Hi, we need a servo linear slide for the handling and screwdriving stations on our own lines: one axis, 300 mm of stroke, 500 mm/s, up to 45 kg on top at 0.3 g. We run these machines ourselves and pay for every repair, so our fitters must be able to regrease it on the machine with the load left on. We'd build 3,000 a year. Middle of the price range: not a throwaway, not a showpiece.

Small loads can hang out as far as 600 mm, so it has to take 69.6 N·m in pitch, 99 in yaw and 81.3 in roll. It should come back to a point within 0.02 mm either way, and know where it is after a power cut without a homing run. It always lies flat, indoors and dry, in ordinary factory dust. Please stay within 660 mm long, 145 wide and 95 high, and under 10 kg, because one person lifts it in.

The control cabinets stay. Their drives are 200 V, for a 100 W motor at 3,000 rpm, with a four-pole motor plug and a six-pole encoder plug that carries 5 V, an RS-485 pair and a battery line. Our fixtures bolt on with four M8 in a 90 mm square, or on older stations four M6 at 90 by 70. The machine frames have eight M8 threads in two rows 70 mm apart, at 150 mm pitch. On some frames nobody can get at the bolts from above, so give us a way from below too.

# The design

**What the drive already fixes**

The drive gives 100 W at 3,000 rpm, which is 0.32 N·m. At 50 turns a second, 500 mm/s needs 10 mm of travel per turn. A toothed belt would need a pulley 10 mm round, or a reducer of about 6:1, so I take a ball screw of 10 mm lead. A 5 mm lead reaches only 250 mm/s. A 20 mm lead halves the thrust.

At 85% efficiency the thrust is 0.32 × 2π × 0.85 / 0.010 = 171 N rated, and about three times that at peak. The load and a slider of about 1.7 kg need 46.7 kg × 2.94 m/s² = 137 N. The nut's two seals add about 12 N. That is 0.28 N·m, plus 0.06 to spin up screw and rotor: 0.34 N·m, but only while accelerating. Over a full stroke without pauses the root mean square is about 0.2 N·m.

The screw is 16 mm across with a 13.1 mm root. Held firmly at the motor end and supported at the other, 468 mm apart, it whirls at about 15.1 × 10⁷ × 13.1 / 468² = 9,000 rpm, three times its speed.

**Motor on the screw's tail, or behind a coupling**

A stock motor behind a coupling would fit in 660 mm, and fitters could change it in minutes. It also brings a coupling that can slip and one more bearing, and takes up the room in which the leads turn. I build a frameless motor on the screw's own tail. The axis then measures 607 mm over the grommet, which leaves 53 mm for an 8 mm lead to bend. The price is that motor repairs are workshop jobs.

A preloaded 7001 angular-contact pair holds the screw between its thread and the rotor. A 608 runs behind the rotor under a wave washer. A 6000 floats in the front cover, so the screw can grow with heat. All are greased for life.

**Length**

The 504 mm base is a sum: two bearing bosses of 23.5 mm, 6 mm of front bumper, 125 mm of slider, 300 mm of stroke with 5 mm spare at each end, 7 mm of nut flange and 9 mm of rear bumper.

**Balls between base and slider**

Two bought rails with four carriages would fit in the width, and could be exchanged on site. They would be a costly bought item, and the base would still need machined seats. Instead, hardened 100Cr6 rails are pressed into the aluminium base and slider, with one circuit of 56 balls of 5 mm on each side. The two rows run 84 mm apart.

Yaw is the worst case. With 25 loaded balls a side at 5.1 mm pitch, and each ball only pushing, the end ball carries 99,000 × 61.5 / 34,100 = 179 N. The eased ends of the slider's tracks shift some of that to the balls further in. Roll gives 81,300 / 84 / 25 = 39 N a ball. The tracks are gothic arches of 2.6 mm radius, which bear at 45° and so take load in every direction. The end ball's contact pressure is about 2 GPa, an estimate still to be tested; hardened bearing steel dents at about 4.2.

Both tracks of a base or slider are ground in one clamping after the rails are pressed in, so they lie parallel whatever the grooves did. Balls are then picked by size for a light preload.

**Profiles, castings and small mouldings**

At 3,000 a year an extrusion die pays for itself. Base, slider and screw cover are 6063-T6 profiles, milled where they locate something, and anodised. The base's section of about 2,650 mm² gives 3.6 kg; in steel it would weigh over 10 kg by itself.

Front cover, motor housing and rear bracket are A380 die castings, with draft and cored-out lumps. Bearing seat, retainer thread and stator seat of the housing step down from the rear, so one clamping cuts them in line. A dowel and a diamond pin place each end casting.

Turnarounds, return guides and lubricator cases are moulded acetal. The encoder cap is moulded PC-ABS.

**Running into the end**

If the drive cuts out at full speed with 45 kg on, the moving mass holds 5.8 J, and screw and rotor 1.5 J. Urethane bumpers round the screw take these 7.3 J. The front one is 14 mm long, sunk 8 mm into the slider, and passes on about 4 kN. The rear one is 9 mm long and passes on about 7 kN. At 12.5 mm thick, the front cover would see an estimated 250 MPa in one corner, against A380's yield of about 160 and 320 at fracture. So it is 20 mm thick, with ribs as deep. Even if the stress fell only in step with the depth, 250 × 12.5 / 20 = 156 MPa would be left, and in bending it falls faster. For the housing I estimate 155 MPa. Both need a crash test.

**Position after a power cut**

A home switch would mean a homing run. A magnet on the shaft's end, 1 mm from an angle sensor, gives 16,384 counts a turn, or 0.0006 mm. Two latches count turns on the cabinet's battery. An optical disc would resolve as well, but must be kept free of grease.

Both leads leave at the rear, clamped to the bracket and sealed by a split grommet. No cable moves with the slider.

**Putting it together**

- Rails are pressed in and ground, the slider is run into the base with its return bores already full of balls, and the tracks are then filled from the rear.
- Screw and nut follow, with the flange screws left loose; then the housing with its bearings, and the rotor.
- With the slider at its rear stop, the screw centres the nut, which has 0.5 mm of play in its bore. A straight driver tightens the flange screws through three holes in the housing, which set screws then shut.
- Stator, rear bracket, encoder, leads and cap close the motor. Front bearing, front cover and screw cover come last.

**Greasing and repair**

Load and screw cover stay on. A nipple on top of the nut would need the cover out, about 170 mm free in front for it, and no load overhead. So the nipple points to the right, where a fourth flange screw would sit. The other three take the 510 N of peak thrust with at most 255 N each.

With the slider at home, the nipple stands behind an 8 mm hole in the cover's flank. A needle nozzle up to 6 mm thick reaches it from the side, past a notch in the slider's end, in the 30 mm between base and load. The tracks are greased with a bent needle through the open slots beside the cover. Oil-filled plastic wipers on tracks and screw stretch the interval.

For frame bolts from above, four screws come out with the slider at home. The screw cover then lifts 4.6 mm at the front and slides out forwards, through the slider and over the front cover. That takes about 170 mm free in front, more if the load reaches forward.

**Check against the brief**

- Stroke 300 mm, 500 mm/s: met.
- 45 kg at 0.3 g: met, 0.34 N·m against three times 0.32 at peak.
- Moments: to be tested; the contact pressure above is an estimate.
- Repeatability 0.02 mm: to be tested. The rolled C10 screw sets accuracy, not the encoder. Play in the nut adds to the error, and no limit is set yet: the nut must be ordered preloaded.
- Position kept without homing: not shown. The board's sensor, latches and circuit aren't in the model yet, and must be designed and tested. The count will hold only while the encoder lead stays plugged in and the cabinet's battery lasts.
- Length 607 mm of 660, width 128 of 145 over the cable clips, height 84 of 95 over the M6 load screws: met.
- Mass: estimated at 8.4 kg; to be weighed.
- Load patterns: met, with M8 at 90 by 90 mm and M6 at 90 by 70.
- Cabinet plugs: the pole counts match, but the buyer must still name their make, pin order and the drive's encoder protocol. The leads are only about a third of a metre long, so they need extension leads to the cabinet.
- Frame: met from above, where eight M8 bolts at 70 by 150 mm go in with the screw cover off. From below it's open: there are eight M6 threads in rows 100 mm apart, which need their own clearance holes in the frame. If the buyer can't drill those, the base must change.
- Greasing with the load on: met, from the right with the slider at home. Loads may hang out over the nozzle, but not down in front of the cover's hole.
- Price: not costed; quotes for 3,000 a year are needed before release.

Weak spots still to be settled:

- The slots beside the screw cover and the grease hole in its flank are open, so heavy dust gets in past the wipers' reach. Ordinary dust must be tried too; if it harms the tracks, the slots need sealing strips.
- The motor housing stands 4.7 mm above the slider's top, so a load that reaches over 39 mm behind the slider needs a spacer, which isn't drawn yet.
- A worn guide means base and slider go back as a pair.
- The 30 mm bearing retainer can't pass the stator's 29 mm bore, so a worn thrust pair means a new housing with bearings and stator. The buyer, who pays for repairs, must be asked about both; a stator held without glue could be reused.

In an overrun, front cover and housing may come within 2 to 3% of A380's yield by these estimates, and 45 kg could run on over the front end if the cover broke. So before release the crash tests must show that neither casting stays bent.

design.py (build123d, millimetres) builds the pieces and their assembly, and ends with product, the parts list, where each made piece names the folder of its shop programs. Its other words: bodies: what moves as one, the first standing still; joins: how the copies of a body hold; joints: a tree, each at 0 in the pose drawn; stops: copies that meet at the end of a range; couples: gears, screws, belts and cables; cables: drawn only; order: each copy with the way it comes from, and how far; show: about six seconds of the product at work; carries: the load of its use; yearly: how many are made in a year; spec: the ratings, loads, sizes and flows of such a product; drives: what moves each axis; tools: tool points with their payload; unit: two parts of one bought reducer or screw; tolerances: datums, sizes and fits that matter, by piece. Part 1 of 3:

FILE: design.py
"""Single-axis ball screw slider robot: 120 wide, 300 stroke, 100 W servo on the screw's own tail, 10 lead.

x is across, y runs from the base's front end to the motor, z is up from the mounting face.
Pieces that lie along the axis are built with their section in XY and their length along Z.
"""
import math
from functools import cache

from build123d import *


# ---- Axis
STROKE, OVERTRAVEL, LEAD = 300, 5, 10
AXIS_Z = 43  # height of the screw
SLIDER_Y = 297  # the slider's front face
STOCK = 0.5  # left on castings and profiles where they are machined
PITCH = {3: 0.5, 4: 0.7, 5: 0.8, 6: 1, 8: 1.25}  # ISO coarse threads
TAP_DRILL = {3: 2.5, 4: 3.3, 5: 4.2, 6: 5, 8: 6.8}
POINT = 140  # drill point angle
MOUTH = 0.3  # chamfer at tapped and reamed holes
ROOT_R = 0.8  # inside corners of castings and mouldings

# ---- Base
BASE_L, BASE_HALF, BASE_H = 504, 60, 47.5
WALL_IN, WALL_OUT, WALL_FLAT, SHOULDER_Z = 43, 58.5, 49, 44
FLOOR_Z, TROUGH_X = 20.5, 27
SLOT_Z, SLOT_MOUTH, SLOT_W, SLOT_LIP, SLOT_DEPTH = 18.5, 4.3, 7.3, 1.5, 4.5  # T-slot for DIN 562 M4 nuts
PAD_X = (25, 54)  # mounting pads
CAVITIES = [(-35, 18), (0, 32), (35, 18)]  # middle and width of the floor's hollows
CAVITY_Z, CAVITY_H = 11.5, 6
MOUNT_X, MOUNT_PITCH, MOUNT_D, MOUNT_BORE = 35, 150, 9, 15  # for ISO 4762 M8 bolts
MOUNT_Y = [BASE_L / 2 + k * MOUNT_PITCH for k in (1.5, 0.5, -0.5, -1.5)]
UNDER_X, UNDER_THREAD = 50, (6, 12, 15)  # for M6 bolts from below, which need no cover off
MOUNT_PIN_D, MOUNT_PIN_Y = 8, [BASE_L / 2 + s * MOUNT_PITCH for s in (-1, 1)]  # 8 H7 for ISO 2338 pins
END_BOLTS = [(s * x, z) for x, z in ((51.5, 40.5), (49.5, 10)) for s in (-1, 1)]
END_THREAD = (5, 13, 16)  # size, tapped, drilled
DOWELS = [(s * 21.5, CAVITY_Z) for s in (-1, 1)]
DOWEL_D, DOWEL_L, DOWEL_IN, DOWEL_DEPTH, DOWEL_PRESS, DOWEL_PLAY = 4, 10, 6, 5, 0.02, 0.03
DIAMOND_W, DIAMOND_LAND = 2.8, 0.8  # the second pin at each end is relieved, so that the holes' distance may scatter

# ---- Guide
RAIL_W, RAIL_T, RAIL_Z, RAIL_PROUD, RAIL_PRESS = 9.5, 5.5, 34, 0.5, 0.05  # a rail's width is ground to h6, and its groove's is gauged to H8
TRACK_PARALLEL = 0.005  # both tracks of base or slider are ground in one clamping, after their rails are pressed in
BASE_RAIL_L = 480
BALL_D, BALL_X, BALL_PLAY = 5, 42, 0.015  # balls are picked by size to a light preload; drawn at one size with play
RAIL_GAP = 0.5  # from a ball's centre to either rail's face
ARCH_R = 2.6  # both flanks of the gothic arch, 0.52 of a ball
ARCH_SHIFT = (ARCH_R - BALL_D / 2 - BALL_PLAY) / math.sqrt(2)  # their centres lie across the ball's, so that it bears at 45 degrees
CROWN, CROWN_L, LEAD_IN, LEAD_IN_L = 0.02, 10, 0.3, 1.5  # the slider's tracks open toward their ends, and take up each ball gently
ROOT_D, ROOT_DEPTH = 2, 3.5  # grease channel at the track's root; the turnarounds' scoops run in it
SCOOP_GAP, TONGUE_FROM = 0.2, 5.5
TURN_R, CHANNEL_D = 6, 5.6
TURN_X = BALL_X - TURN_R
RETURN_BORES = [(s * (TURN_X - TURN_R), RAIL_Z) for s in (-1, 1)]
ROW_BALLS, ROW_END, TURN_ANGLES = 25, 1, (40, 90, 140)
TURN_IN, TURN_OUT, TURN_HALF, TURN_L = -13, 5.5, 12, 12  # turnaround, from the middle of its circuit
TURN_CORNER, TURN_SCREW_X, TURN_HOLLOW = 2.5, -8.5, (5.6, 8, 7.5)
TURN_SCREWS = [(TURN_SCREW_X, s * 8) for s in (-1, 1)]
TURN_THREAD = (3, 10, 12.5)
PIVOT_R, PIVOT_HALF = 2, 4.5
WIPER_T, PLATE_T, PLATE_INSET, PLATE_HOLE_D = 4, 1, 0.2, 3.4
COLLAR_D, COLLAR_IN = 5, 2
PAD_T, PAD_HALF, PAD_BACK, PAD_FRONT, PAD_NECK = 3, 9, -3.6, 3.4, 2  # guide lubricator, from the middle of the circuit
PAD_PLAY, PAD_WEAR = 0.2, 0.8
SPRING_D, SPRING_WIRE, SPRING_COILS, SPRING_FREE, SPRING_L = 3, 0.3, 8, 12, 8  # 1.8 N on a new lubricator, 1.4 N on a worn one

# ---- Slider
SLIDER_L, SLIDER_HALF, SLIDER_TOP = 125, 52, 78
LAND_X, LAND_STEP, WING_Z = 38, 0.5, 50
BODY_HALF, BODY_Z = BALL_X - RAIL_GAP - RAIL_PROUD, 22
MAZE_W, MAZE_Z = 3, 54.5
RIBS, RIB_PITCH, RIB_W, RIB_DEPTH = 26, 2, 1.6, 0.2
HOLE_X, M6_PITCH, M8_PITCH, LOAD_PIN_D, LOAD_PIN_DEPTH = 45, 70, 90, 8, 10
M6_THREAD, M8_THREAD = (6, 18, 21), (8, 18, 21)
WINDOW_GAP, ROOF_GAP, WINDOW_Z = 1.6, 2, 47
HUMP_Z, HUMP_HALF, HUMP_FOOT = 64, 21, 27

# ---- Screw cover
COVER_HALF, COVER_Z, COVER_CROWN = 25.5, 70.3, 71.8
KNEE_X, KNEE_Z, SKIRT_Z = 33, 50.5, 48.5
COVER_WALL, SKIRT_WALL, COVER_SEAT, COVER_GAP, COVER_LINE = 1.4, 1, 68, 0.5, 21
COVER_LIFT = 4.6  # unscrewed and lifted so far at the front, the thin flanks slide out over the front cover
COVER_SCREW_X, COVER_SCREW_Y, COVER_HOLE_D, COVER_SPOT_D, COVER_SPOT_Z = 10, 16, 3.6, 10, 70.5
COVER_THREAD = (3, 7.5, 9.5)

# ---- Ball screw
SCREW_D, GROOVE_R = 16, 1.7
NUT_D, NUT_L, FLANGE_T, FLANGE_W, FLANGE_H, NUT_PLAY = 32, 50, 10, 43, 40, 0.5  # the play lets the nut centre itself on the screw
NUT_SCREWS = [(-16.5, -14), (16.5, -14), (16.5, 14)]  # the grease nipple has the fourth corner
NUT_THREAD, NUT_SEAT = (4, 11, 13.5), 5.5
FLANGE_SINK, STEP_HALF, STEP_Z = 3, 22.5, 50  # the flange lies in a step of the slider's end, and its bumper is longer by as much
RECESS_D, RING_T, RING_PLAY, RING_SPLIT, RING_FILM = 26, 4, 0.2, 2, 0.03  # lubricating seals in the nut's ends
GARTER_D, GARTER_WIRE = 23.6, 1.6
NIPPLE_D, NIPPLE_IN, NIPPLE_AF, NIPPLE_H = 6, 5.5, 7, 3  # DIN 3405 D, M6 x 1
NIPPLE_UP, GREASE_HOLE_D = 11.5, 8  # it points to the side, this far above the screw's axis, at a hole in the screw cover
BUMPER_D, BUMPER_T, BUMPER_BORE, BUMPER_IN = 35, 6, 19, 4
FRONT_BUMPER_D, FRONT_BUMPER_BORE, WELL_D, WELL_DEPTH = 32, 21, 37, 8  # longer, and sunk in a well: it stops 45 kg from 500 mm/s with about 4 kN
BEAD, GROOVE_D, GROOVE_W = 0.5, 27.4, 2  # each bumper's barb, and the groove that it snaps into
BOSS_REACH = 23.5  # both bearing bosses stand this far into the base
BAR_W, BAR_FOOT = 7, 51  # the bars that carry the screw cover

# ---- Front cover
FRONT_T, FRONT_CROWN_R, FRONT_WALL, FRONT_EDGE, FRONT_FOOT = 20, 1500, 2.5, 2, 3  # its depth should keep an overrun below yield, which the crash test must show
NOTCH_X, NOTCH_Z = 52, (12.5, 22)
FRONT_BORE, FRONT_SEAT, BOLT_CLEAR = 9.2, 13.5, 5.5
BEAM_Z, BEAM_W, BEAM_EDGE = 32, 6.5, 40.5  # a rib and a thick rim take an overrun from the boss to the upper bolts
RIM_CORES, RIM_CORE_DEPTH = [(s * 52, 31.5) for s in (-1, 1)], 13.5  # take the lump out where the rib meets the rim
FAR_BEARING, FAR_Y, FAR_BORE_Y, FAR_BOSS_D = (10, 26, 8), 13, 8, 33  # 6000
BEARING_PLAY = 0.01

# ---- Motor housing; lengths from the base's rear end
HOUSING_L, HOUSING_WALL, HOUSING_FLOOR, HOUSING_EDGE, HOUSING_PARTING = 24, 2.5, 4, 2.5, 3
HOUSING_FRONT = (60, 60, 48.5, 2, 79.5, 82.7, 20)  # half width at foot, knee and top; foot, corner, crown; knee radius
HOUSING_SEAM = (59.4, 59.4, 48, 2.6, 79, 82.1, 20)
CAP_REAR = (57.5, 53.5, 47.5, 3.6, 78, 81.1, 100)
HOUSING_KNEE_Z = 42
RIM_T, REBATE = 1.2, 3  # the step that takes the cap's lip
ACCESS_D = 5  # tapped holes in line with the nut's screws, for their driver
BOLT_SEAT = 14
ISLAND_W, ISLAND_Z, ISLAND_R = 40, (23, COVER_SEAT), 3  # what the facing cutter leaves round boss and bars
THRUST_BEARING, THRUST_AT, THRUST_BOSS_D, LIP_D = (12, 28, 8), -19, 36.5, 22  # 7001
RETAINER_D, RETAINER_NOSE, RETAINER_L, RETAINER_BORE, RETAINER_PINS = 30, 2.5, 9, 19.5, 12  # M30 x 1
RETAINER_AT = THRUST_AT + 2 * THRUST_BEARING[2]
BARREL_L, BARREL_D, BARREL_FLOOR = 42, 60, 5
LUG_R, LUG_D, LUG_THREAD = 33, 8.5, (4, 10, 12.5)
LUGS = [(sx * LUG_R / math.sqrt(2), sz * LUG_R / math.sqrt(2)) for sx in (-1, 1) for sz in (-1, 1)]
LUG_CORES, LUG_CORE_DEPTH = [(s * 23.5, 19) for s in (-1, 1)], 9  # take the lump out where the lower lugs meet the floor
BAR_CORES, BAR_CORE_TO = [(s * COVER_SCREW_X, 61) for s in (-1, 1)], -6  # likewise at the bars' roots

# ---- Motor
STATOR_D, STATOR_BORE, STACK, STATOR_AT, TEETH, COIL_OVER, GLUE_GAP = 52, 29, 18, 15, 9, 5.5, 0.04
STATOR_SCREW_AT, STATOR_SLOT = 30, (3.1, 1)  # a set screw in this slot clocks the stator
PHASE_AT, PHASE_SOCKET, PHASE_PLUG, PHASE_PITCH, PHASE_PLAY = (3.5, -19), (11, 5.5, 9.5), (9, 3.5, 10.5), 3, 0.6  # wide, deep, high
PHASE_IN = 6
MAGNET_D, SLEEVE_D, NECK_D, SLEEVE_FLANGE = 28, 22, 18.5, 26
NECK_CHAMFER = 0.75  # keeps the neck off the bearing's outer ring
SLEEVE_L = STATOR_AT + STACK + 1 - RETAINER_AT
KEY_W, KEY_L, KEY_DEPTH, KEYWAY_W, KEYWAY_TO = 4, 14, 2.5, 4.02, 7.8  # DIN 6885 A 4 x 4
LOCKNUT_D, LOCKNUT_T = 10, 5  # M10 x 1

# ---- Rear bracket and encoder; lengths from the barrel's end
BRACKET_Y = BASE_L + BARREL_L
BRACKET_D, BRACKET_T, SPIGOT_L, SPIGOT_BORE = 59, 4, 2, 48
REAR_BEARING, REAR_AT, WAVE_H, REAR_BOSS_L = (8, 22, 7), -1, 1.2, 9.7  # 608
POST_L, POST_THREAD = 11.5, (3, 7.5, 9.5)
CAP_POSTS, CAP_POST_L = [(s * 40, 0) for s in (-1, 1)], POST_L
EARTH_POST = (32, -12)
LEAD_D, LEAD_X, LEAD_Z = 8, 5, 16
SHELF_HALF, SHELF_Z, SHELF_L, SHELF_FACED = 19, (9, 15), 30.5, 22.2
CLAMP_AT, CLAMP_W, CLAMP_H, CLAMP_SCREW_X, CLAMP_SQUEEZE = 26.5, 8, 7.5, 14.5, 1.2
BOARD_D, BOARD_T, BOARD_FLAT, BOARD_HOLE_D, BOARD_PLAY = 50, 1.6, -13, 3.5, 0.15
BOARD_POST_R, BOARD_LUG_R, BOARD_POST_W, BOARD_ANGLES = 21, 24, 8, (90, 190, 350)
BOARD_POSTS = [(BOARD_POST_R * math.cos(math.radians(a)), BOARD_POST_R * math.sin(math.radians(a))) for a in BOARD_ANGLES]
TAIL_D, TAIL_L, TAIL_FLAT, HUB_AT, HUB_L, HUB_D, HUB_SCREW_AT = 6, 6, 2, 8, 10, 12, 4
HUB_Y, HUB_TURN = BRACKET_Y + HUB_AT, 45  # the set screw looks out between two of the board's posts
TARGET_D, TARGET_T, TARGET_GAP, CHIP_H = 8, 2.5, 1, 1.2  # the encoder's magnet, and the air between it and the angle sensor
BOARD_AT = HUB_AT + HUB_L + TARGET_GAP + CHIP_H  # the face with the parts, which looks at the magnet
BOARD_BACK = BOARD_AT + BOARD_T
SOCKET_X, SOCKET_Y, SOCKET_W, SOCKET_DEPTH, SOCKET_H, SOCKET_PITCH = 10, BOARD_FLAT + 0.8, 10.8, 4.1, 4.3, 1.25

# ---- Encoder cap; lengths from its rim
SEAM_GAP, CAP_WALL, CAP_EDGE = 0.4, 2.8, 5
CAP_LIP, CAP_LIP_PLAY = 2.8, 0.3
CAP_Y = BASE_L + HOUSING_L + SEAM_GAP
CAP_L = 77 - HOUSING_L - SEAM_GAP
CAP_SEAT, CAP_SEAT_T = BRACKET_Y + CAP_POST_L - CAP_Y, 2.5
GROMMET_W, GROMMET_H, GROMMET_LIP, GROMMET_NOSE = 27, 13.5, 1.2, 6  # the window passes each plug beside the other lead

# ---- Side clips and plugs
CLIP_Y, CLIP_SEAT = (341, 479), 2.2
MOTOR_PLUG, ENCODER_PLUG = (25, 12, 12), (17, 16, 9)  # length, width, height
CUFF_D, CUFF_L = 8.8, 7


# ---- Sketches and cutters that several pieces use
def symmetric(half, crown=None):
    """A face from the corners (x, y, radius) of its right half, bottom to top. An arc through (0, crown) closes it."""
    right = [c[:2] for c in half]
    left = [(-x, y) for x, y in reversed(right)]
    with BuildSketch() as sketch:
        with BuildLine():
            Polyline(*left, *right)
            ThreePointArc(right[-1], (0, crown), left[0]) if crown else Line(right[-1], left[0])
        make_face()
        for x, y, radius in (c for c in half if len(c) == 3):
            fillet([v for v in sketch.vertices() if math.hypot(abs(v.X) - x, v.Y - y) < 1e-5], radius)
    return sketch.sketch


def level(z):
    return Plane.XY.offset(z)


def lean(length, degrees):
    """What a draft gives over a length."""
    return length * math.tan(math.radians(degrees))


def drafted(outline, start, end, degrees):
    """An outline at start, and what its draft leaves of it at end."""
    with BuildSketch(level(end)) as smaller:
        add(outline)
        offset(amount=-lean(abs(end - start), degrees))
    return [level(start) * outline, smaller.sketch]


def rooted(outline, root, end, degrees):
    """Drafted bosses or ribs that rise from a floor at root, rounded where they meet it."""
    way = 1 if end > root else -1
    with BuildPart() as boss:
        extrude(level(root) * outline, abs(end - root), dir=(0, 0, way), taper=degrees)
        with Locations((0, 0, root - way / 2)):
            Box(200, 200, 1)
        floor = boss.faces().filter_by(Plane.XY).filter_by_position(Axis.Z, root - 0.01, root + 0.01)[0]
        fillet([edge for wire in floor.inner_wires() for edge in wire.edges()], ROOT_R)
        split(bisect_by=level(root), keep=Keep.TOP if way > 0 else Keep.BOTTOM)
    return boss.part


def tip(d):
    """The length of a drill's point."""
    return lean(d / 2, 90 - POINT / 2)


def turned(*corners):
    """A solid of revolution about Z from its corners (radius, z). A third number rounds a corner."""
    with BuildPart() as part:
        with BuildSketch(Plane.XZ) as section:
            Polygon(*(c[:2] for c in corners), align=None)
            for r, z, radius in (c for c in corners if len(c) == 3):
                fillet(section.vertices().sort_by_distance((r, z, 0))[0], radius)
        revolve(axis=Axis.Z)
    return part.part


def blind(d, depth, core, drilled):
    """The room of a chamfered hole of size d that goes down -Z, with the drilled hole under it."""
    r, c = d / 2, core / 2
    return turned((0, 0), (r + MOUTH, 0), (r, -MOUTH), (r, -depth), (c, -depth), (c, tip(core) - drilled), (0, -drilled))


def tapped(size, depth, drilled):
    return blind(size, depth, TAP_DRILL[size], drilled)


def pilot(d, depth):
    """Size and depth of the drill that goes before a reamer."""
    return round(d) - 0.2, depth + 0.5 + round(d) / 4


def reamed(d, depth):
    return blind(d, depth, *pilot(d, depth))


def facing(at, way, across=None):
    """A place whose Z points the given way."""
    return Location(Plane(origin=at, z_dir=way, x_dir=across) if across else Plane(origin=at, z_dir=way))


def on_axis(points):
    return [(x, AXIS_Z + y) for x, y in points]


def rail_groove(mouth, inward, stock):
    """The corners of a rail's groove, from below to above, with a lead-in at its mouth."""
    half, floor = (RAIL_W - RAIL_PRESS) / 2 - stock, mouth + inward * (RAIL_T - RAIL_PROUD - stock)
    lead = 0.4 + stock
    low = [(mouth, -half - lead), (mouth + inward * lead, -half), (floor, -half)]
    return [(x, RAIL_Z + y) for x, y in low] + [(x, RAIL_Z - y) for x, y in reversed(low)]


# ---- Base
def base_section(stock=0):
    """The base's profile. With stock, as it leaves the die."""
    lip, back = BASE_HALF - SLOT_LIP, BASE_HALF - SLOT_DEPTH
    slot = [(BASE_HALF, -SLOT_MOUTH / 2, 0.4), (lip, -SLOT_MOUTH / 2, 0.4), (lip, -SLOT_W / 2, 0.4), (back, -SLOT_W / 2, 0.4)]
    outline = symmetric([
        (PAD_X[0] - 1, 1), (PAD_X[0] + stock, -stock), (PAD_X[1] - stock, -stock), (PAD_X[1] + 1, 1), (56, 1, 1), (BASE_HALF, 6.5, 1),
        *[(x, SLOT_Z + y, r) for x, y, r in slot], *[(x, SLOT_Z - y, r) for x, y, r in reversed(slot)],
        (BASE_HALF, 23), (WALL_OUT, 33), (WALL_OUT, SHOULDER_Z, 1), (WALL_FLAT, BASE_H), (WALL_IN, BASE_H, 0.5),
        *reversed(rail_groove(WALL_IN, 1, stock)),
        (WALL_IN, FLOOR_Z, 1), (TROUGH_X, FLOOR_Z), (TROUGH_X - 1, FLOOR_Z + 0.5)])
    with BuildSketch() as sketch:
        add(outline)
        for x, width in CAVITIES:
            with Locations((x, CAVITY_Z)):
                RectangleRounded(width, CAVITY_H, 1.5, mode=Mode.SUBTRACT)
    return sketch.sketch


def make_base():
    with BuildPart() as base:
        extrude(base_section(), BASE_L, dir=(0, 0, 1))
        with Locations(*[facing((s * MOUNT_X, CAVITY_Z - CAVITY_H / 2 - STOCK, y), (0, 1, 0)) for s in (-1, 1) for y in MOUNT_Y]):
            Cylinder(MOUNT_BORE / 2, FLOOR_Z, align=(Align.CENTER, Align.CENTER, Align.MIN), mode=Mode.SUBTRACT)
            Cylinder(MOUNT_D / 2, FLOOR_Z, mode=Mode.SUBTRACT)
        with Locations(*[facing((s * UNDER_X, 0, y), (0, -1, 0)) for s in (-1, 1) for y in MOUNT_Y]):
            add(tapped(*UNDER_THREAD), mode=Mode.SUBTRACT)
        with Locations(*[facing((MOUNT_X, 0, y), (0, -1, 0)) for y in MOUNT_PIN_Y]):
            CounterSinkHole(MOUNT_PIN_D / 2, MOUNT_PIN_D / 2 + MOUTH, CAVITY_Z, 90)
        for end, way in ((0, -1), (BASE_L, 1)):
            with Locations(*[facing((x, z, end), (0, 0, way)) for x, z in END_BOLTS]):
                add(tapped(*END_THREAD), mode=Mode.SUBTRACT)
            with Locations(*[facing((x, z, end), (0, 0, way)) for x, z in DOWELS]):
                add(blind(DOWEL_D - DOWEL_PRESS, DOWEL_IN, DOWEL_D - 0.2, DOWEL_IN + tip(DOWEL_D)), mode=Mode.SUBTRACT)
    return base.part


# ---- Guide
BASE_TRACK = [(ARCH_R, 0), (ARCH_R, BASE_RAIL_L)]  # a flank's radius along the rail
TRACK_MOUTH = [(ARCH_R + LEAD_IN, 0), (ARCH_R + CROWN, LEAD_IN_L), (ARCH_R, CROWN_L)]
SLIDER_TRACK = [*TRACK_MOUTH, *[(r, SLIDER_L - x) for r, x in reversed(TRACK_MOUTH)]]


def make_rail(track):
    """Lies along X with its track up: a gothic arch, whose two flanks each turn about an axis of their own."""
    length = track[-1][1]
    with BuildPart() as flank:
        with Locations(facing((0, -ARCH_SHIFT, RAIL_GAP + ARCH_SHIFT), (1, 0, 0), (0, 0, 1))):
            add(turned((0, 0), *track, (0, length)))
        split(bisect_by=Plane.XZ, keep=Keep.BOTTOM)
    with BuildPart() as rail:
        with BuildSketch(Plane.YZ):
            Rectangle(RAIL_W, RAIL_T, align=(Align.CENTER, Align.MAX))
            SlotOverall(2 * ROOT_DEPTH, ROOT_D, rotation=90, mode=Mode.SUBTRACT)
        extrude(amount=length)
        add(flank.part, mode=Mode.SUBTRACT)
        mirror(flank.part, Plane.XZ, mode=Mode.SUBTRACT)
    return rail.part


def make_base_rail():
    return make_rail(BASE_TRACK)


def make_slider_rail():
    return make_rail(SLIDER_TRACK)


def guide_end_outline(inset=0):
    """What turnaround, lubricator case and plate have in common, about the middle of the ball circuit."""
    with BuildSketch() as sketch:
        with Locations(((TURN_IN + TURN_OUT) / 2, 0)):
            RectangleRounded(TURN_OUT - TURN_IN - 2 * inset, 2 * (TURN_HALF - inset), TURN_CORNER)
    return sketch.sketch


def along_x(outline):
    """Turns an outline that is symmetric about Y, so that it points along X."""
    return Rot(0, 0, -90) * outline


def spool(*corners, rim):
    """A solid of revolution about Y from corners (radius, y) on one side, closed by an arc through (rim, 0)."""
    other = [(r, -y) for r, y in reversed(corners)]
    with BuildPart() as part:
        with BuildSketch():
            with BuildLine():
                Polyline(*other, *corners)
                ThreePointArc(corners[-1], (rim, 0), other[0])
            make_face()
        revolve(axis=Axis.Y)
    return part.part


def turnaround_body():
    """The turnaround before it is hollowed, with the tongue that reaches into the base rail's track."""
    r = BALL_D / 2 - SCOOP_GAP / 2
    with BuildPart() as body:
        extrude(guide_end_outline(), TURN_L, dir=(0, 0, 1), taper=1)
        extrude(along_x(symmetric([(r, TURN_OUT - 1), (r, TURN_R)], TURN_R + r)), TURN_L, dir=(0, 0, 1), taper=3)
    return body.part


def scoop():
    """The finger that runs in the track's root. It reaches under the balls, and carries the channel's outer wall on to its tangent."""
    r, middle = ROOT_D / 2 - SCOOP_GAP, TURN_R + RAIL_GAP + ROOT_DEPTH - ROOT_D / 2
    with BuildPart() as finger:
        extrude(along_x(symmetric([(r, TURN_R), (r, middle)], middle + r)), TURN_L, dir=(0, 0, 1), taper=0.6)
    return finger.part


def turnaround_hollow(margin=0):
    """Cores the outer face out, down to a wall over the ball channel."""
    wide, high, deep = TURN_HOLLOW
    with BuildPart() as hollow:
        with BuildSketch(level(TURN_L)):
            with Locations((TURN_SCREW_X, 0)):
                RectangleRounded(wide + 2 * margin, high + 2 * margin, 1)
        extrude(amount=-deep - margin, taper=1.5)
        Cylinder(TURN_R + CHANNEL_D / 2 + 1.4 - margin, 2 * TURN_HALF, rotation=(90, 0, 0), mode=Mode.SUBTRACT)
    return hollow.part


def make_turnaround():
    """Leads the balls from the track to the return bore. One piece fits all four corners."""
    r = CHANNEL_D / 2
    with BuildPart() as turnaround:
        add(turnaround_body())
        add(turnaround_hollow(), mode=Mode.SUBTRACT)
        with Locations((TURN_OUT, 0, 0)):  # beside the scoop, the tongue starts where it is thick enough
            Box(6, 10, TONGUE_FROM, align=(Align.MIN, Align.CENTER, Align.MIN), mode=Mode.SUBTRACT)
        add(scoop())
        add(spool((0, PIVOT_HALF + 0.15), (PIVOT_R + 0.1, PIVOT_HALF + 0.05), (PIVOT_R + 0.1, r + 0.2), (TURN_R, r), rim=TURN_R + r), mode=Mode.SUBTRACT)
        with BuildSketch():
            with Locations((-0.3, 8.2), (-0.3, -8.2)):
                RectangleRounded(8, 4.2, 1)
        extrude(amount=TURN_L - 2, taper=1, mode=Mode.SUBTRACT)
        fillet([e for f in turnaround.faces().filter_by_position(Axis.Z, TURN_L - 2.01, TURN_L - 1.99) for e in f.edges()], 0.5)
        with BuildSketch():
            with Locations(*TURN_SCREWS):
                Circle(COLLAR_D / 2 + 0.23)
        extrude(amount=TURN_L, taper=0.6, mode=Mode.SUBTRACT)
    return turnaround.part


def make_return_guide():
    """The inner wall of the turn: half a spool, whose pins lie in the turnaround."""
    r, lip = CHANNEL_D / 2, 1.6
    with BuildPart() as guide:
        add(spool((0, PIVOT_HALF - 0.4), (PIVOT_R, PIVOT_HALF - 0.5), (PIVOT_R, r + 0.05), (TURN_R - lip, r - 0.07),
                  (TURN_R - lip, math.sqrt(r * r - lip * lip)), rim=TURN_R - r))
        split(bisect_by=Plane.XY, keep=Keep.TOP)
    return guide.part


def make_guide_lubricator():
    r = BALL_D / 2 + BALL_PLAY
    with BuildPart() as lubricator:
        extrude(along_x(symmetric([(PAD_HALF, PAD_BACK, 0.8), (PAD_HALF, PAD_FRONT, 0.8), (PAD_NECK, PAD_FRONT), (PAD_NECK, TURN_R - 1)])), PAD_T, dir=(0, 0, 1))
        with Locations((TURN_R, 0)):  # the chamfers lead it into the rail from either side
            add(turned((0, 0), (r - PAD_WEAR, 0), (r, PAD_WEAR), (r, PAD_T - PAD_WEAR), (r - PAD_WEAR, PAD_T), (0, PAD_T)))
    return lubricator.part


def case_pocket(margin=0):
    """The room for lubricator and spring. Its lips keep the lubricator in when it is worn."""
    spring, pad, mouth = (half + PAD_PLAY + margin for half in (SPRING_D / 2, PAD_HALF, BALL_D / 2))
    seat, back, lip = PAD_BACK - SPRING_L - margin, PAD_BACK - 0.5 - margin, PAD_FRONT + PAD_WEAR + margin
    return along_x(symmetric([(spring, seat, 0.4), (spring, back, 0.4), (pad, back, 0.8), (pad, lip, 0.8), (mouth, lip), (mouth, TURN_R)]))


def lubricator_case_body():
    with BuildPart() as body:
        extrude(guide_end_outline(PLATE_INSET), WIPER_T, dir=(0, 0, 1), taper=3)
    return body.part


def make_lubricator_case():
    """Open at Z = 0, where the plate shuts it."""
    with BuildPart() as case:
        add(lubricator_case_body())
        loft([case_pocket(lean(PAD_T + PAD_PLAY, 1)), level(PAD_T + PAD_PLAY) * case_pocket()], ruled=True, mode=Mode.SUBTRACT)
        with BuildSketch():
            with Locations(*TURN_SCREWS):
                Circle(COLLAR_D / 2 + 0.17)
        extrude(amount=WIPER_T, taper=1, mode=Mode.SUBTRACT)
    return case.part


def make_lubricator_spring():
    return make_ring(SPRING_D - 2 * SPRING_WIRE, SPRING_D, SPRING_L)


def make_lubricator_plate():
    with BuildPart() as plate:
        extrude(guide_end_outline(PLATE_INSET), PLATE_T, dir=(0, 0, 1))
        with Locations(*TURN_SCREWS):
            Hole(PLATE_HOLE_D / 2)
    return plate.part


# ---- Slider
def slider_section(stock=0):
    """The slider's profile, with the window that the screw cover runs through. With stock, as it leaves the die."""
    deck, top = SLIDER_TOP - LAND_STEP, SLIDER_TOP + stock
    outline = symmetric([
        (BODY_HALF - 2, BODY_Z), (BODY_HALF, BODY_Z + 2), *rail_groove(BODY_HALF, -1, stock),
        (BODY_HALF, MAZE_Z, 1), (BODY_HALF + MAZE_W, MAZE_Z, 1), (BODY_HALF + MAZE_W, WING_Z, 0.5), (SLIDER_HALF, WING_Z, 1),
        (SLIDER_HALF, SLIDER_TOP - 0.5), (SLIDER_HALF - 0.5 - stock, top), (LAND_X, top), (LAND_X, deck)])
    window = symmetric([(KNEE_X + WINDOW_GAP, WINDOW_Z, 1), (KNEE_X + WINDOW_GAP, KNEE_Z + 0.3, 4), (COVER_HALF + 1.2, COVER_Z + ROOF_GAP, 3.5)],
                       COVER_CROWN + ROOF_GAP)
    hump = symmetric([(HUMP_FOOT + 0.5, WINDOW_Z - 1), (HUMP_HALF, HUMP_Z, 3)])
    with BuildSketch() as sketch:
        add(outline)
        add(window - hump, mode=Mode.SUBTRACT)
        with Locations((0, deck)), GridLocations(RIB_PITCH, 0, RIBS, 1):
            Polygon((-RIB_W / 2, 0), (0, -RIB_DEPTH), (RIB_W / 2, 0), align=None, mode=Mode.SUBTRACT)
        with Locations((0, AXIS_Z)):
            Circle(RECESS_D / 2 - STOCK, mode=Mode.SUBTRACT)
        with Locations(*RETURN_BORES):
            Circle(CHANNEL_D / 2, mode=Mode.SUBTRACT)
    return sketch.sketch


SLIDER_ENDS = [(s * (TURN_X + x), RAIL_Z + y) for s in (-1, 1) for x, y in TURN_SCREWS]
NUT_BORE_DEPTH, FLANGE_AT = NUT_L - FLANGE_T + 0.4, SLIDER_L - FLANGE_SINK


def load_holes(pitch):
    """(x, z) of the holes in both lands, z from the slider's front face."""
    return [(s * HOLE_X, SLIDER_L / 2 + along) for s in (-1, 1) for along in sorted({-pitch / 2, pitch / 2})]


def bead_groove():
    """The groove in a bumper's seat, which goes down -Z."""
    return turned((0, GROOVE_W - BUMPER_IN), (GROOVE_D / 2, GROOVE_W - BUMPER_IN), (GROOVE_D / 2, -BUMPER_IN), (0, -BUMPER_IN))


def flange_step():
    """Open above and below. Over STEP_Z it takes the hump's whole width, and leaves no feather edge"""
    return symmetric([(STEP_HALF, BODY_Z), (STEP_HALF, STEP_Z), (HUMP_FOOT, STEP_Z), (HUMP_FOOT, HUMP_Z)])


def make_slider():
    with BuildPart() as slider:
        extrude(slider_section(), SLIDER_L, dir=(0, 0, 1))
        for pitch, hole in ((M6_PITCH, tapped(*M6_THREAD)), (M8_PITCH, tapped(*M8_THREAD)), (0, reamed(LOAD_PIN_D, LOAD_PIN_DEPTH))):
            with Locations(*[facing((x, SLIDER_TOP, z), (0, 1, 0)) for x, z in load_holes(pitch)]):
                add(hole, mode=Mode.SUBTRACT)
        extrude(level(SLIDER_L) * flange_step(), FLANGE_SINK, dir=(0, 0, -1), mode=Mode.SUBTRACT)
        with Locations((-SLIDER_HALF, AXIS_Z + NIPPLE_UP, SLIDER_L)):  # lets the grease nozzle past to the nut's nipple
            Box(2 * (SLIDER_HALF - HUMP_FOOT), 10, 2 * FLANGE_SINK, mode=Mode.SUBTRACT)
        for end, mouth, way, d, depth in ((0, 0, -1, WELL_D, WELL_DEPTH), (SLIDER_L, FLANGE_AT, 1, NUT_D + NUT_PLAY, NUT_BORE_DEPTH)):
            with Locations(facing((0, AXIS_Z, mouth), (0, 0, way))):
                CounterSinkHole(d / 2, d / 2 + 0.5, depth, 90)
            with Locations(*[facing((x, y, end), (0, 0, way)) for x, y in SLIDER_ENDS]):
                add(tapped(*TURN_THREAD), mode=Mode.SUBTRACT)
                CounterSinkHole(COLLAR_D / 2 + 0.025, COLLAR_D / 2 + MOUTH, COLLAR_IN, 90)
            with Locations(*[facing((x, y, end), (0, 0, way)) for x, y in RETURN_BORES]):
                CounterSinkHole(CHANNEL_D / 2, CHANNEL_D / 2 + MOUTH, 1, 90)
        with Locations(facing((0, AXIS_Z, WELL_DEPTH), (0, 0, -1))):
            CounterSinkHole(RECESS_D / 2, RECESS_D / 2 + 0.5, BUMPER_IN + 1, 90)
            add(bead_groove(), mode=Mode.SUBTRACT)
        with Locations(*[(x, y, FLANGE_AT) for x, y in on_axis(NUT_SCREWS)]):
            add(tapped(*NUT_THREAD), mode=Mode.SUBTRACT)
    return slider.part


def urethane_ring(outside, inside, length):
    """A bumper. Its spigot points to -Z."""
    r, spigot, bore, catch = outside / 2, RECESS_D / 2, inside / 2, GROOVE_W - BUMPER_IN
    with BuildPart() as bumper:
        add(turned((BUMPER_BORE / 2, -BUMPER_IN), (spigot - 0.4, -BUMPER_IN), (spigot + BEAD, catch - BEAD), (spigot, catch), (spigot, 0),
                   (r, 0), (r, 1.5), (r - 0.5, length), (bore + 1, length), (bore, 0)))
        fillet(bumper.edges().group_by(Axis.Z)[-1], 1)
    return bumper.part


def make_bumper():
    return urethane_ring(BUMPER_D, BUMPER_BORE, FLANGE_SINK + BUMPER_T)


def make_front_bumper():
    return urethane_ring(FRONT_BUMPER_D, FRONT_BUMPER_BORE, WELL_DEPTH + BUMPER_T)


# ---- Screw cover
def cover_section():
    outside = symmetric([(KNEE_X, SKIRT_Z, 0.4), (KNEE_X, KNEE_Z, 3), (COVER_HALF, COVER_Z, 2.5)], COVER_CROWN)
    flank = (KNEE_X - COVER_HALF) / (COVER_Z - KNEE_Z)
    inside = symmetric([(KNEE_X - SKIRT_WALL, SKIRT_Z - 1), (KNEE_X - SKIRT_WALL, KNEE_Z - (COVER_WALL - SKIRT_WALL) / flank, 2),
                        (KNEE_X - COVER_WALL - flank * (COVER_SEAT - KNEE_Z), COVER_SEAT, 1.5)])
    line_z = COVER_CROWN - (COVER_CROWN - COVER_Z) * (COVER_LINE / COVER_HALF) ** 2
    with BuildSketch() as sketch:
        add(outside)
        add(inside, mode=Mode.SUBTRACT)
        with Locations((-COVER_LINE, line_z), (COVER_LINE, line_z)):
            Rectangle(0.5, 0.5, rotation=45, mode=Mode.SUBTRACT)
    return sketch.sketch


COVER_SCREWS = [(s * COVER_SCREW_X, y) for y in (COVER_SCREW_Y, BASE_L - COVER_SCREW_Y) for s in (-1, 1)]
GREASE_Y = BASE_L - BOSS_REACH - OVERTRAVEL - BUMPER_T - FLANGE_SINK - FLANGE_T / 2  # where the nut's nipple stands with the slider at home


def make_screw_cover():
    with BuildPart() as cover:
        extrude(level(COVER_GAP) * cover_section(), BASE_L - 2 * COVER_GAP, dir=(0, 0, 1))
        with Locations(*[facing((x, COVER_CROWN, y), (0, 1, 0)) for x, y in COVER_SCREWS]):
            CounterBoreHole(COVER_HOLE_D / 2, COVER_SPOT_D / 2, COVER_CROWN - COVER_SPOT_Z, COVER_CROWN - COVER_SEAT + 1)
        with Locations(facing((-KNEE_X - 1, AXIS_Z + NIPPLE_UP, GREASE_Y), (-1, 0, 0))):  # for the grease nozzle
            Hole(GREASE_HOLE_D / 2, 7)
    return cover.part


# ---- End castings. Z = 0 is the face on the base; the bearing boss points to -Z.
def bearing_boss(root, d):
    """The boss, d across at its root, and the two bars on which the screw cover lies."""
    top = COVER_SEAT + STOCK + lean(root + BOSS_REACH, 1)
    with BuildSketch() as outline:
        with Locations(*[(s * COVER_SCREW_X, (top + BAR_FOOT) / 2) for s in (-1, 1)]):
            RectangleRounded(BAR_W, top - BAR_FOOT, 1)
        with Locations((0, AXIS_Z)):
            Circle(d / 2)
        fillet([v for v in outline.vertices() if v.Y > BAR_FOOT and abs(math.hypot(v.X, v.Y - AXIS_Z) - d / 2) < 0.01], 1)
    return rooted(outline.sketch, root, -BOSS_REACH, 1)


def seat_cuts():
    """What both end castings have machined: the face on the base, the bars' tops with their threads, and the dowel holes."""
    with BuildPart() as cuts:
        with BuildSketch():
            Rectangle(150, 180)
            with Locations((0, sum(ISLAND_Z) / 2)):
                RectangleRounded(ISLAND_W, ISLAND_Z[1] - ISLAND_Z[0], ISLAND_R, mode=Mode.SUBTRACT)
        extrude(amount=-BOSS_REACH - 1)
        with Locations(*[facing((s * COVER_SCREW_X, COVER_SEAT, -COVER_SCREW_Y), (0, 1, 0)) for s in (-1, 1)]):
            add(tapped(*COVER_THREAD))
        with Locations(*[facing((x, y, 0), (0, 0, -1)) for x, y in DOWELS]):
            add(reamed(DOWEL_D + DOWEL_PLAY, DOWEL_DEPTH))
    return cuts.part


@cache
def front_cover_body():
    """The outside: it follows base and screw cover, with a notch at each T-slot."""
    outline = symmetric([
        (BASE_HALF, FRONT_FOOT, 6), (BASE_HALF, NOTCH_Z[0], 3), (NOTCH_X, NOTCH_Z[0], 2.5), (NOTCH_X, NOTCH_Z[1], 2.5), (BASE_HALF - 0.5, NOTCH_Z[1], 3),
        (WALL_OUT, SHOULDER_Z, 3), (WALL_FLAT, BASE_H, 12), (KNEE_X + 1, BASE_H, 2), (COVER_HALF, COVER_Z, 3)], COVER_CROWN)
    with BuildPart() as body:
        loft(drafted(outline, -STOCK, FRONT_T + STOCK, 1.3), ruled=True)
        with Locations((0, 40, FRONT_T - FRONT_CROWN_R)):
            Cylinder(FRONT_CROWN_R, 100, rotation=(90, 0, 0), mode=Mode.INTERSECT)
        fillet(body.faces().sort_by(Axis.Z)[-1].edges(), FRONT_EDGE)
    return body.part


def front_pocket():
    """The hollow toward the base"""
    return symmetric([(44, FRONT_FOOT + FRONT_WALL, 1.5), (44, 14, 4), (49.5, 18, 2), (49.5, 26, 3), (43.5, BEAM_Z, 4), (43.5, BEAM_EDGE, 2.5),
                      (28, BEAM_EDGE, 6), (21, 67, 2.5)], COVER_CROWN - FRONT_WALL - 1)


@cache
def front_cover_casting():
    floor = FRONT_T - FRONT_WALL - 0.8
    with BuildPart() as casting:
        add(front_cover_body())
        loft(drafted(front_pocket(), -STOCK, floor, 1.8), ruled=True, mode=Mode.SUBTRACT)
        fillet(casting.faces().filter_by(Plane.XY).sort_by(Axis.Z)[-1].edges(), ROOT_R)
        add(bearing_boss(floor, FAR_BOSS_D))
        with BuildSketch(mode=Mode.PRIVATE) as ribs:  # from the boss to the rim
            with Locations((0, BEAM_Z)):
                Rectangle(2 * NOTCH_X, BEAM_W)
            with Locations((0, 17)):
                Rectangle(3, 25)
        add(rooted(ribs.sketch, floor, STOCK, 1.8))
        with BuildSketch(mode=Mode.PRIVATE) as pads:
            with Locations(*DOWELS):
                Circle(4.3)
                Rectangle(8.6, 7, align=(Align.CENTER, Align.MAX))
        add(rooted(pads.sketch, floor, -STOCK, 1.8))
        with Locations((0, AXIS_Z)):
            seat = FAR_BEARING[1] / 2 - 0.4
            add(turned((0, -BOSS_REACH), (seat, -BOSS_REACH), (seat - lean(BOSS_REACH + floor, 1.5), floor, ROOT_R), (0, floor)), mode=Mode.SUBTRACT)
        with BuildSketch(level(-STOCK)):
            with Locations(*END_BOLTS):
                Circle(2.55)
        extrude(amount=FRONT_T + 1, taper=2.5, mode=Mode.SUBTRACT)
        with Locations(*DOWELS):
            add(turned((0, -STOCK), (1.65, -STOCK), (1.3, DOWEL_DEPTH, ROOT_R), (0, DOWEL_DEPTH)), mode=Mode.SUBTRACT)
        with Locations(*RIM_CORES):
            add(turned((0, -STOCK), (3.3, -STOCK), (2.8, RIM_CORE_DEPTH, ROOT_R), (0, RIM_CORE_DEPTH)), mode=Mode.SUBTRACT)
    return casting.part


def make_front_cover():
    with BuildPart() as cover:
        add(front_cover_casting())
        add(seat_cuts(), mode=Mode.SUBTRACT)
        with Locations(facing((0, AXIS_Z, -BOSS_REACH), (0, 0, -1))):
            CounterSinkHole((FAR_BEARING[1] + BEARING_PLAY) / 2, FAR_BEARING[1] / 2 + 0.5, BOSS_REACH - FAR_BORE_Y, 90)
        with Locations(*[(x, y, FRONT_T) for x, y in END_BOLTS]):
            CounterBoreHole(BOLT_CLEAR / 2, FRONT_BORE / 2, FRONT_T - FRONT_SEAT, FRONT_T + 1)
    return cover.part


def hood(size, z, inset=0):
    """A section of the motor housing and its cap at z, inset all round."""
    foot, knee, top, bottom, corner, crown, knee_r = size
    return level(z) * symmetric([(foot - inset, bottom + inset, 7 - inset), (knee - inset, HOUSING_KNEE_Z, knee_r - inset),
                                 (top - 0.8 * inset, corner - inset, 9 - inset)], crown - inset)


@cache
def housing_body():
    with BuildPart() as body:
        extrude(hood(HOUSING_FRONT, HOUSING_PARTING), HOUSING_PARTING + STOCK, dir=(0, 0, -1), taper=3)
        fillet(body.faces().sort_by(Axis.Z)[0].edges(), HOUSING_EDGE)
        loft([hood(HOUSING_FRONT, HOUSING_PARTING), hood(HOUSING_SEAM, HOUSING_L)], ruled=True)
    return body.part


def housing_bolt_bosses():
    """They run squarely into the wall, and end within it"""
    with BuildSketch() as outline:
        with Locations(*[(x + math.copysign(4, x), y) for x, y in END_BOLTS[:2]]):
            RectangleRounded(20, 12, 4)
        with Locations(*[(x + math.copysign(4, x), y - 4) for x, y in END_BOLTS[2:]]):
            RectangleRounded(20, 20, 4)
    with BuildPart() as bosses:
        add(rooted(outline.sketch, HOUSING_FLOOR, BOLT_SEAT, 3))
        extrude(hood(HOUSING_SEAM, 0, 1), HOUSING_L, dir=(0, 0, 1), mode=Mode.INTERSECT)
    return bosses.part


@cache
def housing_casting():
    depth = HOUSING_L - HOUSING_FLOOR
    with BuildPart() as casting:
        add(housing_body())
        extrude(hood(HOUSING_SEAM, HOUSING_L, HOUSING_WALL), depth, dir=(0, 0, -1), taper=2.2, mode=Mode.SUBTRACT)
        fillet(casting.faces().filter_by(Plane.XY).sort_by(Axis.Z)[1].edges(), ROOT_R)
        extrude(hood(HOUSING_SEAM, HOUSING_L, RIM_T), REBATE, dir=(0, 0, -1), taper=3, mode=Mode.SUBTRACT)
        with BuildSketch(level(-STOCK)):
            with Locations((0, sum(ISLAND_Z) / 2)):
                RectangleRounded(ISLAND_W + 3, ISLAND_Z[1] - ISLAND_Z[0] + 3, ISLAND_R + 1)
        extrude(amount=2 * STOCK, taper=20, mode=Mode.SUBTRACT)
        add(bearing_boss(STOCK, THRUST_BOSS_D))
        with BuildSketch(mode=Mode.PRIVATE) as barrel:
            with Locations(*on_axis(LUGS)):
                Circle(LUG_D / 2 + 0.5)
            with Locations((0, AXIS_Z)):
                Circle(BARREL_D / 2)
            fillet([v for v in barrel.vertices() if 1 < abs(v.Y - AXIS_Z) and math.hypot(v.X, v.Y - AXIS_Z) < BARREL_D / 2 + 0.01], 1.5)
        add(rooted(barrel.sketch, HOUSING_FLOOR, BARREL_L + STOCK, 1.2))
        add(housing_bolt_bosses())
        with BuildSketch(mode=Mode.PRIVATE) as rib:
            with Locations((0, END_BOLTS[0][1])):
                RectangleRounded(2 * abs(END_BOLTS[0][0]), 3.5, 1)
        add(rooted(rib.sketch, HOUSING_FLOOR, BOLT_SEAT, 3))
        with BuildSketch(mode=Mode.PRIVATE) as pads:
            with Locations(*DOWELS):
                RectangleRounded(8.4, 15.5, 1)
        add(rooted(pads.sketch, HOUSING_FLOOR, HOUSING_FLOOR + 4.5, 5))
        with Locations((0, AXIS_Z)):
            stator, seat, lip = STATOR_D / 2 - 0.4, THRUST_BEARING[1] / 2 - 0.4, LIP_D / 2
            top, shoulder, bottom = BARREL_L + STOCK, STATOR_AT + STOCK, THRUST_AT + STOCK
            add(turned((0, top), (stator, top), (stator - lean(top - shoulder, 1.8), shoulder), (24.8, shoulder), (24.3, BARREL_FLOOR, ROOT_R), (seat, BARREL_FLOOR),
                       (seat - lean(BARREL_FLOOR - bottom, 2), bottom), (lip, bottom), (lip - 0.4, -BOSS_REACH), (0, -BOSS_REACH)), mode=Mode.SUBTRACT)
        with BuildSketch(level(BOLT_SEAT)):
            with Locations(*END_BOLTS):
                Circle(BOLT_CLEAR / 2 - 0.15)
        extrude(amount=-BOLT_SEAT - STOCK, taper=2.5, mode=Mode.SUBTRACT)
        with Locations(*BAR_CORES):
            add(turned((0, BARREL_FLOOR), (2.2, BARREL_FLOOR), (1.6, BAR_CORE_TO, ROOT_R), (0, BAR_CORE_TO)), mode=Mode.SUBTRACT)
        with Locations(*LUG_CORES):
            add(turned((0, -STOCK), (2.2, -STOCK), (1.6, LUG_CORE_DEPTH, ROOT_R), (0, LUG_CORE_DEPTH)), mode=Mode.SUBTRACT)
    return casting.part


RETAINER_THREAD_FROM = RETAINER_AT + 1.5


def make_motor_housing():
    with BuildPart() as housing:
        add(housing_casting())
        add(seat_cuts(), mode=Mode.SUBTRACT)
        with Locations(*END_BOLTS):
            Cylinder(BOLT_CLEAR / 2, 2 * BOLT_SEAT, mode=Mode.SUBTRACT)
        with Locations((0, AXIS_Z)):  # stator seat, retainer's thread and bearing seat, in line
            stator, seat, thread = STATOR_D / 2, (THRUST_BEARING[1] + BEARING_PLAY) / 2, RETAINER_D / 2
            add(turned((0, BARREL_L + 1), (45, BARREL_L + 1), (45, BARREL_L), (stator + 0.5, BARREL_L), (stator, BARREL_L - 0.5), (stator, STATOR_AT), (thread, STATOR_AT),
                       (thread, RETAINER_THREAD_FROM), (thread - 0.5, RETAINER_THREAD_FROM), (thread - 0.5, RETAINER_AT - 0.5), (seat, RETAINER_AT - 0.5),
                       (seat, THRUST_AT), (0, THRUST_AT)), mode=Mode.SUBTRACT)
        with Locations(*[(x, y, BARREL_L) for x, y in on_axis(LUGS)]):
            add(tapped(*LUG_THREAD), mode=Mode.SUBTRACT)
        with Locations(*on_axis(NUT_SCREWS)):
            Cylinder(ACCESS_D / 2, 2 * (BARREL_FLOOR + ROOT_R), mode=Mode.SUBTRACT)
        with Locations(facing((BARREL_D / 2, AXIS_Z, STATOR_SCREW_AT), (1, 0, 0))):
            Hole(3 / 2, BARREL_D - STATOR_D)
    return housing.part


# ---- Motor
RETAINER_NOSE_D, RETAINER_RECESS_D, PIN_HOLE_D, PIN_HOLE_DEPTH = THRUST_BEARING[1] - 0.4, 23, 2.5, 4.5


def make_bearing_retainer():
    """Threaded ring that clamps the thrust pair's outer rings; a pin socket turns it, and thread lock keeps it."""
    r, nose, bore, recess = RETAINER_D / 2, RETAINER_NOSE_D / 2, RETAINER_BORE / 2, RETAINER_RECESS_D / 2
    with BuildPart() as retainer:
        add(turned((recess, 0), (nose, 0), (nose, RETAINER_NOSE - 0.4), (r, RETAINER_NOSE + 0.8), (r, RETAINER_L - 0.7), (r - 0.7, RETAINER_L),
                   (bore, RETAINER_L), (bore, 1), (recess, 1)))
        with Locations((0, 0, RETAINER_L)), PolarLocations(RETAINER_PINS, 4):
            add(turned((0, 0), (PIN_HOLE_D / 2, 0), (PIN_HOLE_D / 2, tip(PIN_HOLE_D) - PIN_HOLE_DEPTH), (0, -PIN_HOLE_DEPTH)), mode=Mode.SUBTRACT)
    return retainer.part


SLEEVE_BORE, MAGNET_AT = THRUST_BEARING[0] + 0.02, STATOR_AT - RETAINER_AT


def make_rotor_sleeve():
    """Carries the magnet, and passes the locknut's force on to the thrust pair's inner rings."""
    bore, neck, flange, seat = SLEEVE_BORE / 2, NECK_D / 2, SLEEVE_FLANGE / 2, SLEEVE_D / 2 - GLUE_GAP / 2
    with BuildPart() as sleeve:
        add(turned((bore + 0.5, 0), (neck - NECK_CHAMFER, 0), (neck, NECK_CHAMFER), (neck, MAGNET_AT - 2), (flange, MAGNET_AT - 2), (flange, MAGNET_AT), (seat, MAGNET_AT),
                   (seat, SLEEVE_L - 0.5), (seat - 0.5, SLEEVE_L), (bore + 0.5, SLEEVE_L), (bore, SLEEVE_L - 0.5), (bore, 0.5)))
        Box(KEYWAY_TO, KEYWAY_W, SLEEVE_L, align=(Align.MIN, Align.CENTER, Align.MIN), mode=Mode.SUBTRACT)
    return sleeve.part


# ---- Rear bracket. Z = 0 is the face on the barrel, and the origin lies on the screw's axis.
SHELF_LOW, SHELF_TOP = (z - AXIS_Z for z in SHELF_Z)
POSTS = [*CAP_POSTS, EARTH_POST]
REAR_BORE_DEPTH = REAR_AT + REAR_BEARING[2] + WAVE_H

@cache
def bracket_casting():
    with BuildPart() as casting:
        with BuildSketch(level(-STOCK)):
            Circle(BRACKET_D / 2)
            for x, y in (*LUGS, *CAP_POSTS, EARTH_POST):
                with Locations((x / 2, y / 2)):
                    SlotCenterToCenter(math.hypot(x, y), 9.5, rotation=math.degrees(math.atan2(y, x)))
            with Locations((0, SHELF_LOW - 1.2)):
                Rectangle(2 * SHELF_HALF + 2.4, 15, align=(Align.CENTER, Align.MIN))
        extrude(amount=BRACKET_T + STOCK, taper=3)
        with BuildSketch(level(-STOCK)):
            Circle(STATOR_D / 2 + STOCK)
        extrude(amount=STOCK - SPIGOT_L, taper=5)
        add(turned((14.5, -SPIGOT_L), (SPIGOT_BORE / 2 + 0.3, -SPIGOT_L), (SPIGOT_BORE / 2, 0, ROOT_R), (14.8, 0, ROOT_R)), mode=Mode.SUBTRACT)
        with BuildSketch(mode=Mode.PRIVATE) as boss:
            Circle(14.5)
        add(rooted(boss.sketch, BRACKET_T, REAR_BOSS_L, 3))
        with BuildSketch(mode=Mode.PRIVATE) as posts:
            with Locations(*POSTS):
                Circle(3.4)
        add(rooted(posts.sketch, BRACKET_T, POST_L, 2))
        with BuildSketch(mode=Mode.PRIVATE) as board_posts:
            for angle in BOARD_ANGLES:
                with PolarLocations((BOARD_POST_R + BOARD_LUG_R) / 2, 1, angle):
                    SlotCenterToCenter(BOARD_LUG_R - BOARD_POST_R, BOARD_POST_W)
        add(rooted(board_posts.sketch, BRACKET_T, BOARD_BACK, 1.5))
        with BuildSketch(mode=Mode.PRIVATE) as shelf:  # for the lead clamp
            with Locations((0, SHELF_LOW)):
                RectangleRounded(2 * SHELF_HALF, SHELF_TOP + 0.9 - SHELF_LOW, 1, align=(Align.CENTER, Align.MIN))
        add(rooted(shelf.sketch, BRACKET_T, SHELF_L, 1.1))
        for s in (-1, 1):
            with Locations((s * LEAD_X, LEAD_Z - AXIS_Z)):
                add(turned((0, BRACKET_T), (LEAD_D / 2 - 0.45, BRACKET_T), (LEAD_D / 2 + 0.1, SHELF_L), (0, SHELF_L)), mode=Mode.SUBTRACT)
        seat, floor = REAR_BEARING[1] / 2 - 0.4, REAR_BORE_DEPTH - STOCK
        add(turned((0, -SPIGOT_L), (seat, -SPIGOT_L), (seat - 0.5, floor, ROOT_R), (7, floor), (6.7, REAR_BOSS_L), (0, REAR_BOSS_L)), mode=Mode.SUBTRACT)
        with BuildSketch(level(BRACKET_T)):
            with Locations(*LUGS):
                Circle(2.6)
            with Locations(PHASE_AT):
                RectangleRounded(*(size + 2 * PHASE_PLAY + 0.2 for size in PHASE_SOCKET[:2]), 1.5)
        extrude(amount=-BRACKET_T - STOCK, taper=4.5, mode=Mode.SUBTRACT)
    return casting.part


SPIGOT_D = STATOR_D - 0.03


def make_rear_bracket():
    with BuildPart() as bracket:
        add(bracket_casting())
        r = SPIGOT_D / 2
        add(turned((r - 0.4, -SPIGOT_L), (50, -SPIGOT_L), (50, 0), (r, 0), (r, 0.4 - SPIGOT_L)), mode=Mode.SUBTRACT)
        with Locations(facing((0, 0, -SPIGOT_L), (0, 0, -1))):
            CounterSinkHole((REAR_BEARING[1] + BEARING_PLAY) / 2, REAR_BEARING[1] / 2 + 0.5, SPIGOT_L + REAR_BORE_DEPTH, 90)
        with Locations(*[(x, y, POST_L) for x, y in POSTS]):
            add(tapped(*POST_THREAD), mode=Mode.SUBTRACT)
        with Locations((0, 0, BOARD_BACK)):  # the register that centres the board on the shaft
            r = (BOARD_D + BOARD_PLAY) / 2
            add(turned((0, 0), (r + MOUTH, 0), (r, -MOUTH), (r, -BOARD_T), (BOARD_POST_R - 5, -BOARD_T)), mode=Mode.SUBTRACT)
        with Locations(*[(x, y, BOARD_AT) for x, y in BOARD_POSTS]):
            add(tapped(*POST_THREAD), mode=Mode.SUBTRACT)
        with Locations((0, SHELF_TOP, SHELF_FACED)):
            Box(2 * SHELF_HALF, 2, SHELF_L, align=(Align.CENTER, Align.MIN, Align.MIN), mode=Mode.SUBTRACT)
        with Locations(*[facing((s * CLAMP_SCREW_X, SHELF_TOP, CLAMP_AT), (0, 1, 0)) for s in (-1, 1)]):
            Hole(3 / 2, SHELF_TOP - SHELF_LOW + 1)
    return bracket.part


def lead_clamp_body():
    with BuildPart() as body:
        with BuildSketch():
            SlotCenterToCenter(2 * CLAMP_SCREW_X, CLAMP_W)
        extrude(amount=CLAMP_H, taper=3)
        with BuildSketch(level(CLAMP_H)):
            with GridLocations(2 * LEAD_X + 0.4, 0, 3, 1):
                RectangleRounded(2, CLAMP_W - 4.2, 0.6)
        extrude(amount=-3.2, taper=2, mode=Mode.SUBTRACT)
        fillet([e for f in body.faces().filter_by(Plane.XY).group_by(Axis.Z)[1] for e in f.edges()], 0.4)
    return body.part


def make_lead_clamp():
    """Saddle that squeezes both leads onto the bracket's shelf. It stands on Z = 0."""
    with BuildPart() as clamp:
        add(lead_clamp_body())
        with BuildSketch(Plane.XZ):
            with Locations(*[(s * LEAD_X, LEAD_Z - SHELF_Z[1] - CLAMP_SQUEEZE - 0.1) for s in (-1, 1)]):
                Circle(LEAD_D / 2 + 0.1)
        extrude(amount=CLAMP_W, both=True, mode=Mode.SUBTRACT)
        with BuildSketch():
            with Locations((-CLAMP_SCREW_X, 0), (CLAMP_SCREW_X, 0)):
                Circle(1.8)
        extrude(amount=CLAMP_H, taper=1, mode=Mode.SUBTRACT)
    return clamp.part


# ---- Encoder
# It is magnetic: an AS5047D reads 16,384 counts a turn off a magnet on the shaft's end, and two latches count the turns on the battery.
HUB_BORE, TARGET_BORE = TAIL_D + 0.02, TARGET_D + GLUE_GAP


def make_encoder_hub():
    """Holds the magnet true to the shaft, and clear of its steel."""
    bore, seat, r = HUB_BORE / 2, TARGET_BORE / 2, HUB_D / 2
    with BuildPart() as hub:
        add(turned((bore + MOUTH, 0), (r, 0), (r, HUB_L - 0.4), (r - 0.4, HUB_L), (seat + MOUTH, HUB_L), (seat, HUB_L - MOUTH), (seat, HUB_L - TARGET_T),
                   (bore, HUB_L - TARGET_T), (bore, MOUTH)))
        with Locations(facing((r, 0, HUB_SCREW_AT), (1, 0, 0))):
            Hole(3 / 2, r - 1)
    return hub.part


def make_encoder_board():
    """Its flat keeps it 10 mm from the motor's wires."""
    with BuildPart() as board:
        with BuildSketch():
            Circle(BOARD_D / 2)
            with Locations((0, BOARD_FLAT)):
                Rectangle(BOARD_D, BOARD_D, align=(Align.CENTER, Align.MAX), mode=Mode.SUBTRACT)
            with Locations(*BOARD_POSTS):
                Circle(BOARD_HOLE_D / 2, mode=Mode.SUBTRACT)
        extrude(amount=BOARD_T)
    return board.part


# ---- Encoder cap. Z = 0 is its rim.
@cache
def cap_body(inset=0):
    """The cap's outside or, inset by its wall, the room in it."""
    with BuildPart() as body:
        loft([hood(HOUSING_SEAM, 0, inset), hood(CAP_REAR, CAP_L - inset, inset)], ruled=True)
        fillet(body.faces().sort_by(Axis.Z)[-1].edges(), CAP_EDGE - inset)
    return body.part


def cap_fittings():
    """The two screw bosses, and the lip that enters the housing all round and shuts the seam"""
    outer = RIM_T + CAP_LIP_PLAY
    with BuildSketch() as bosses:
        with Locations(*on_axis(CAP_POSTS)):
            Circle(5.8)
    with BuildPart() as fittings:
        loft([hood(HOUSING_SEAM, 0, outer), hood(HOUSING_SEAM, -CAP_LIP, outer + lean(CAP_LIP, 3))], ruled=True)
        loft([hood(HOUSING_SEAM, 0, CAP_WALL), hood(HOUSING_SEAM, -CAP_LIP, CAP_WALL - lean(CAP_LIP, 1.5))], ruled=True, mode=Mode.SUBTRACT)
        add(rooted(bosses.sketch, CAP_L - CAP_WALL, CAP_SEAT, 1))
    return fittings.part


def cap_openings():
    """The screws' wells and the grommet's window"""
    seat = CAP_SEAT + CAP_SEAT_T
    with BuildPart() as openings:
        with Locations(*on_axis(CAP_POSTS)):
            add(turned((0, CAP_SEAT), (1.75, CAP_SEAT), (1.8, seat), (3.4, seat, 0.5), (3.8, CAP_L), (0, CAP_L)))
        with BuildSketch(level(CAP_L - CAP_WALL)):
            with Locations((0, LEAD_Z)):
                SlotOverall(GROMMET_W, GROMMET_H)
        extrude(amount=CAP_WALL)
    return openings.part
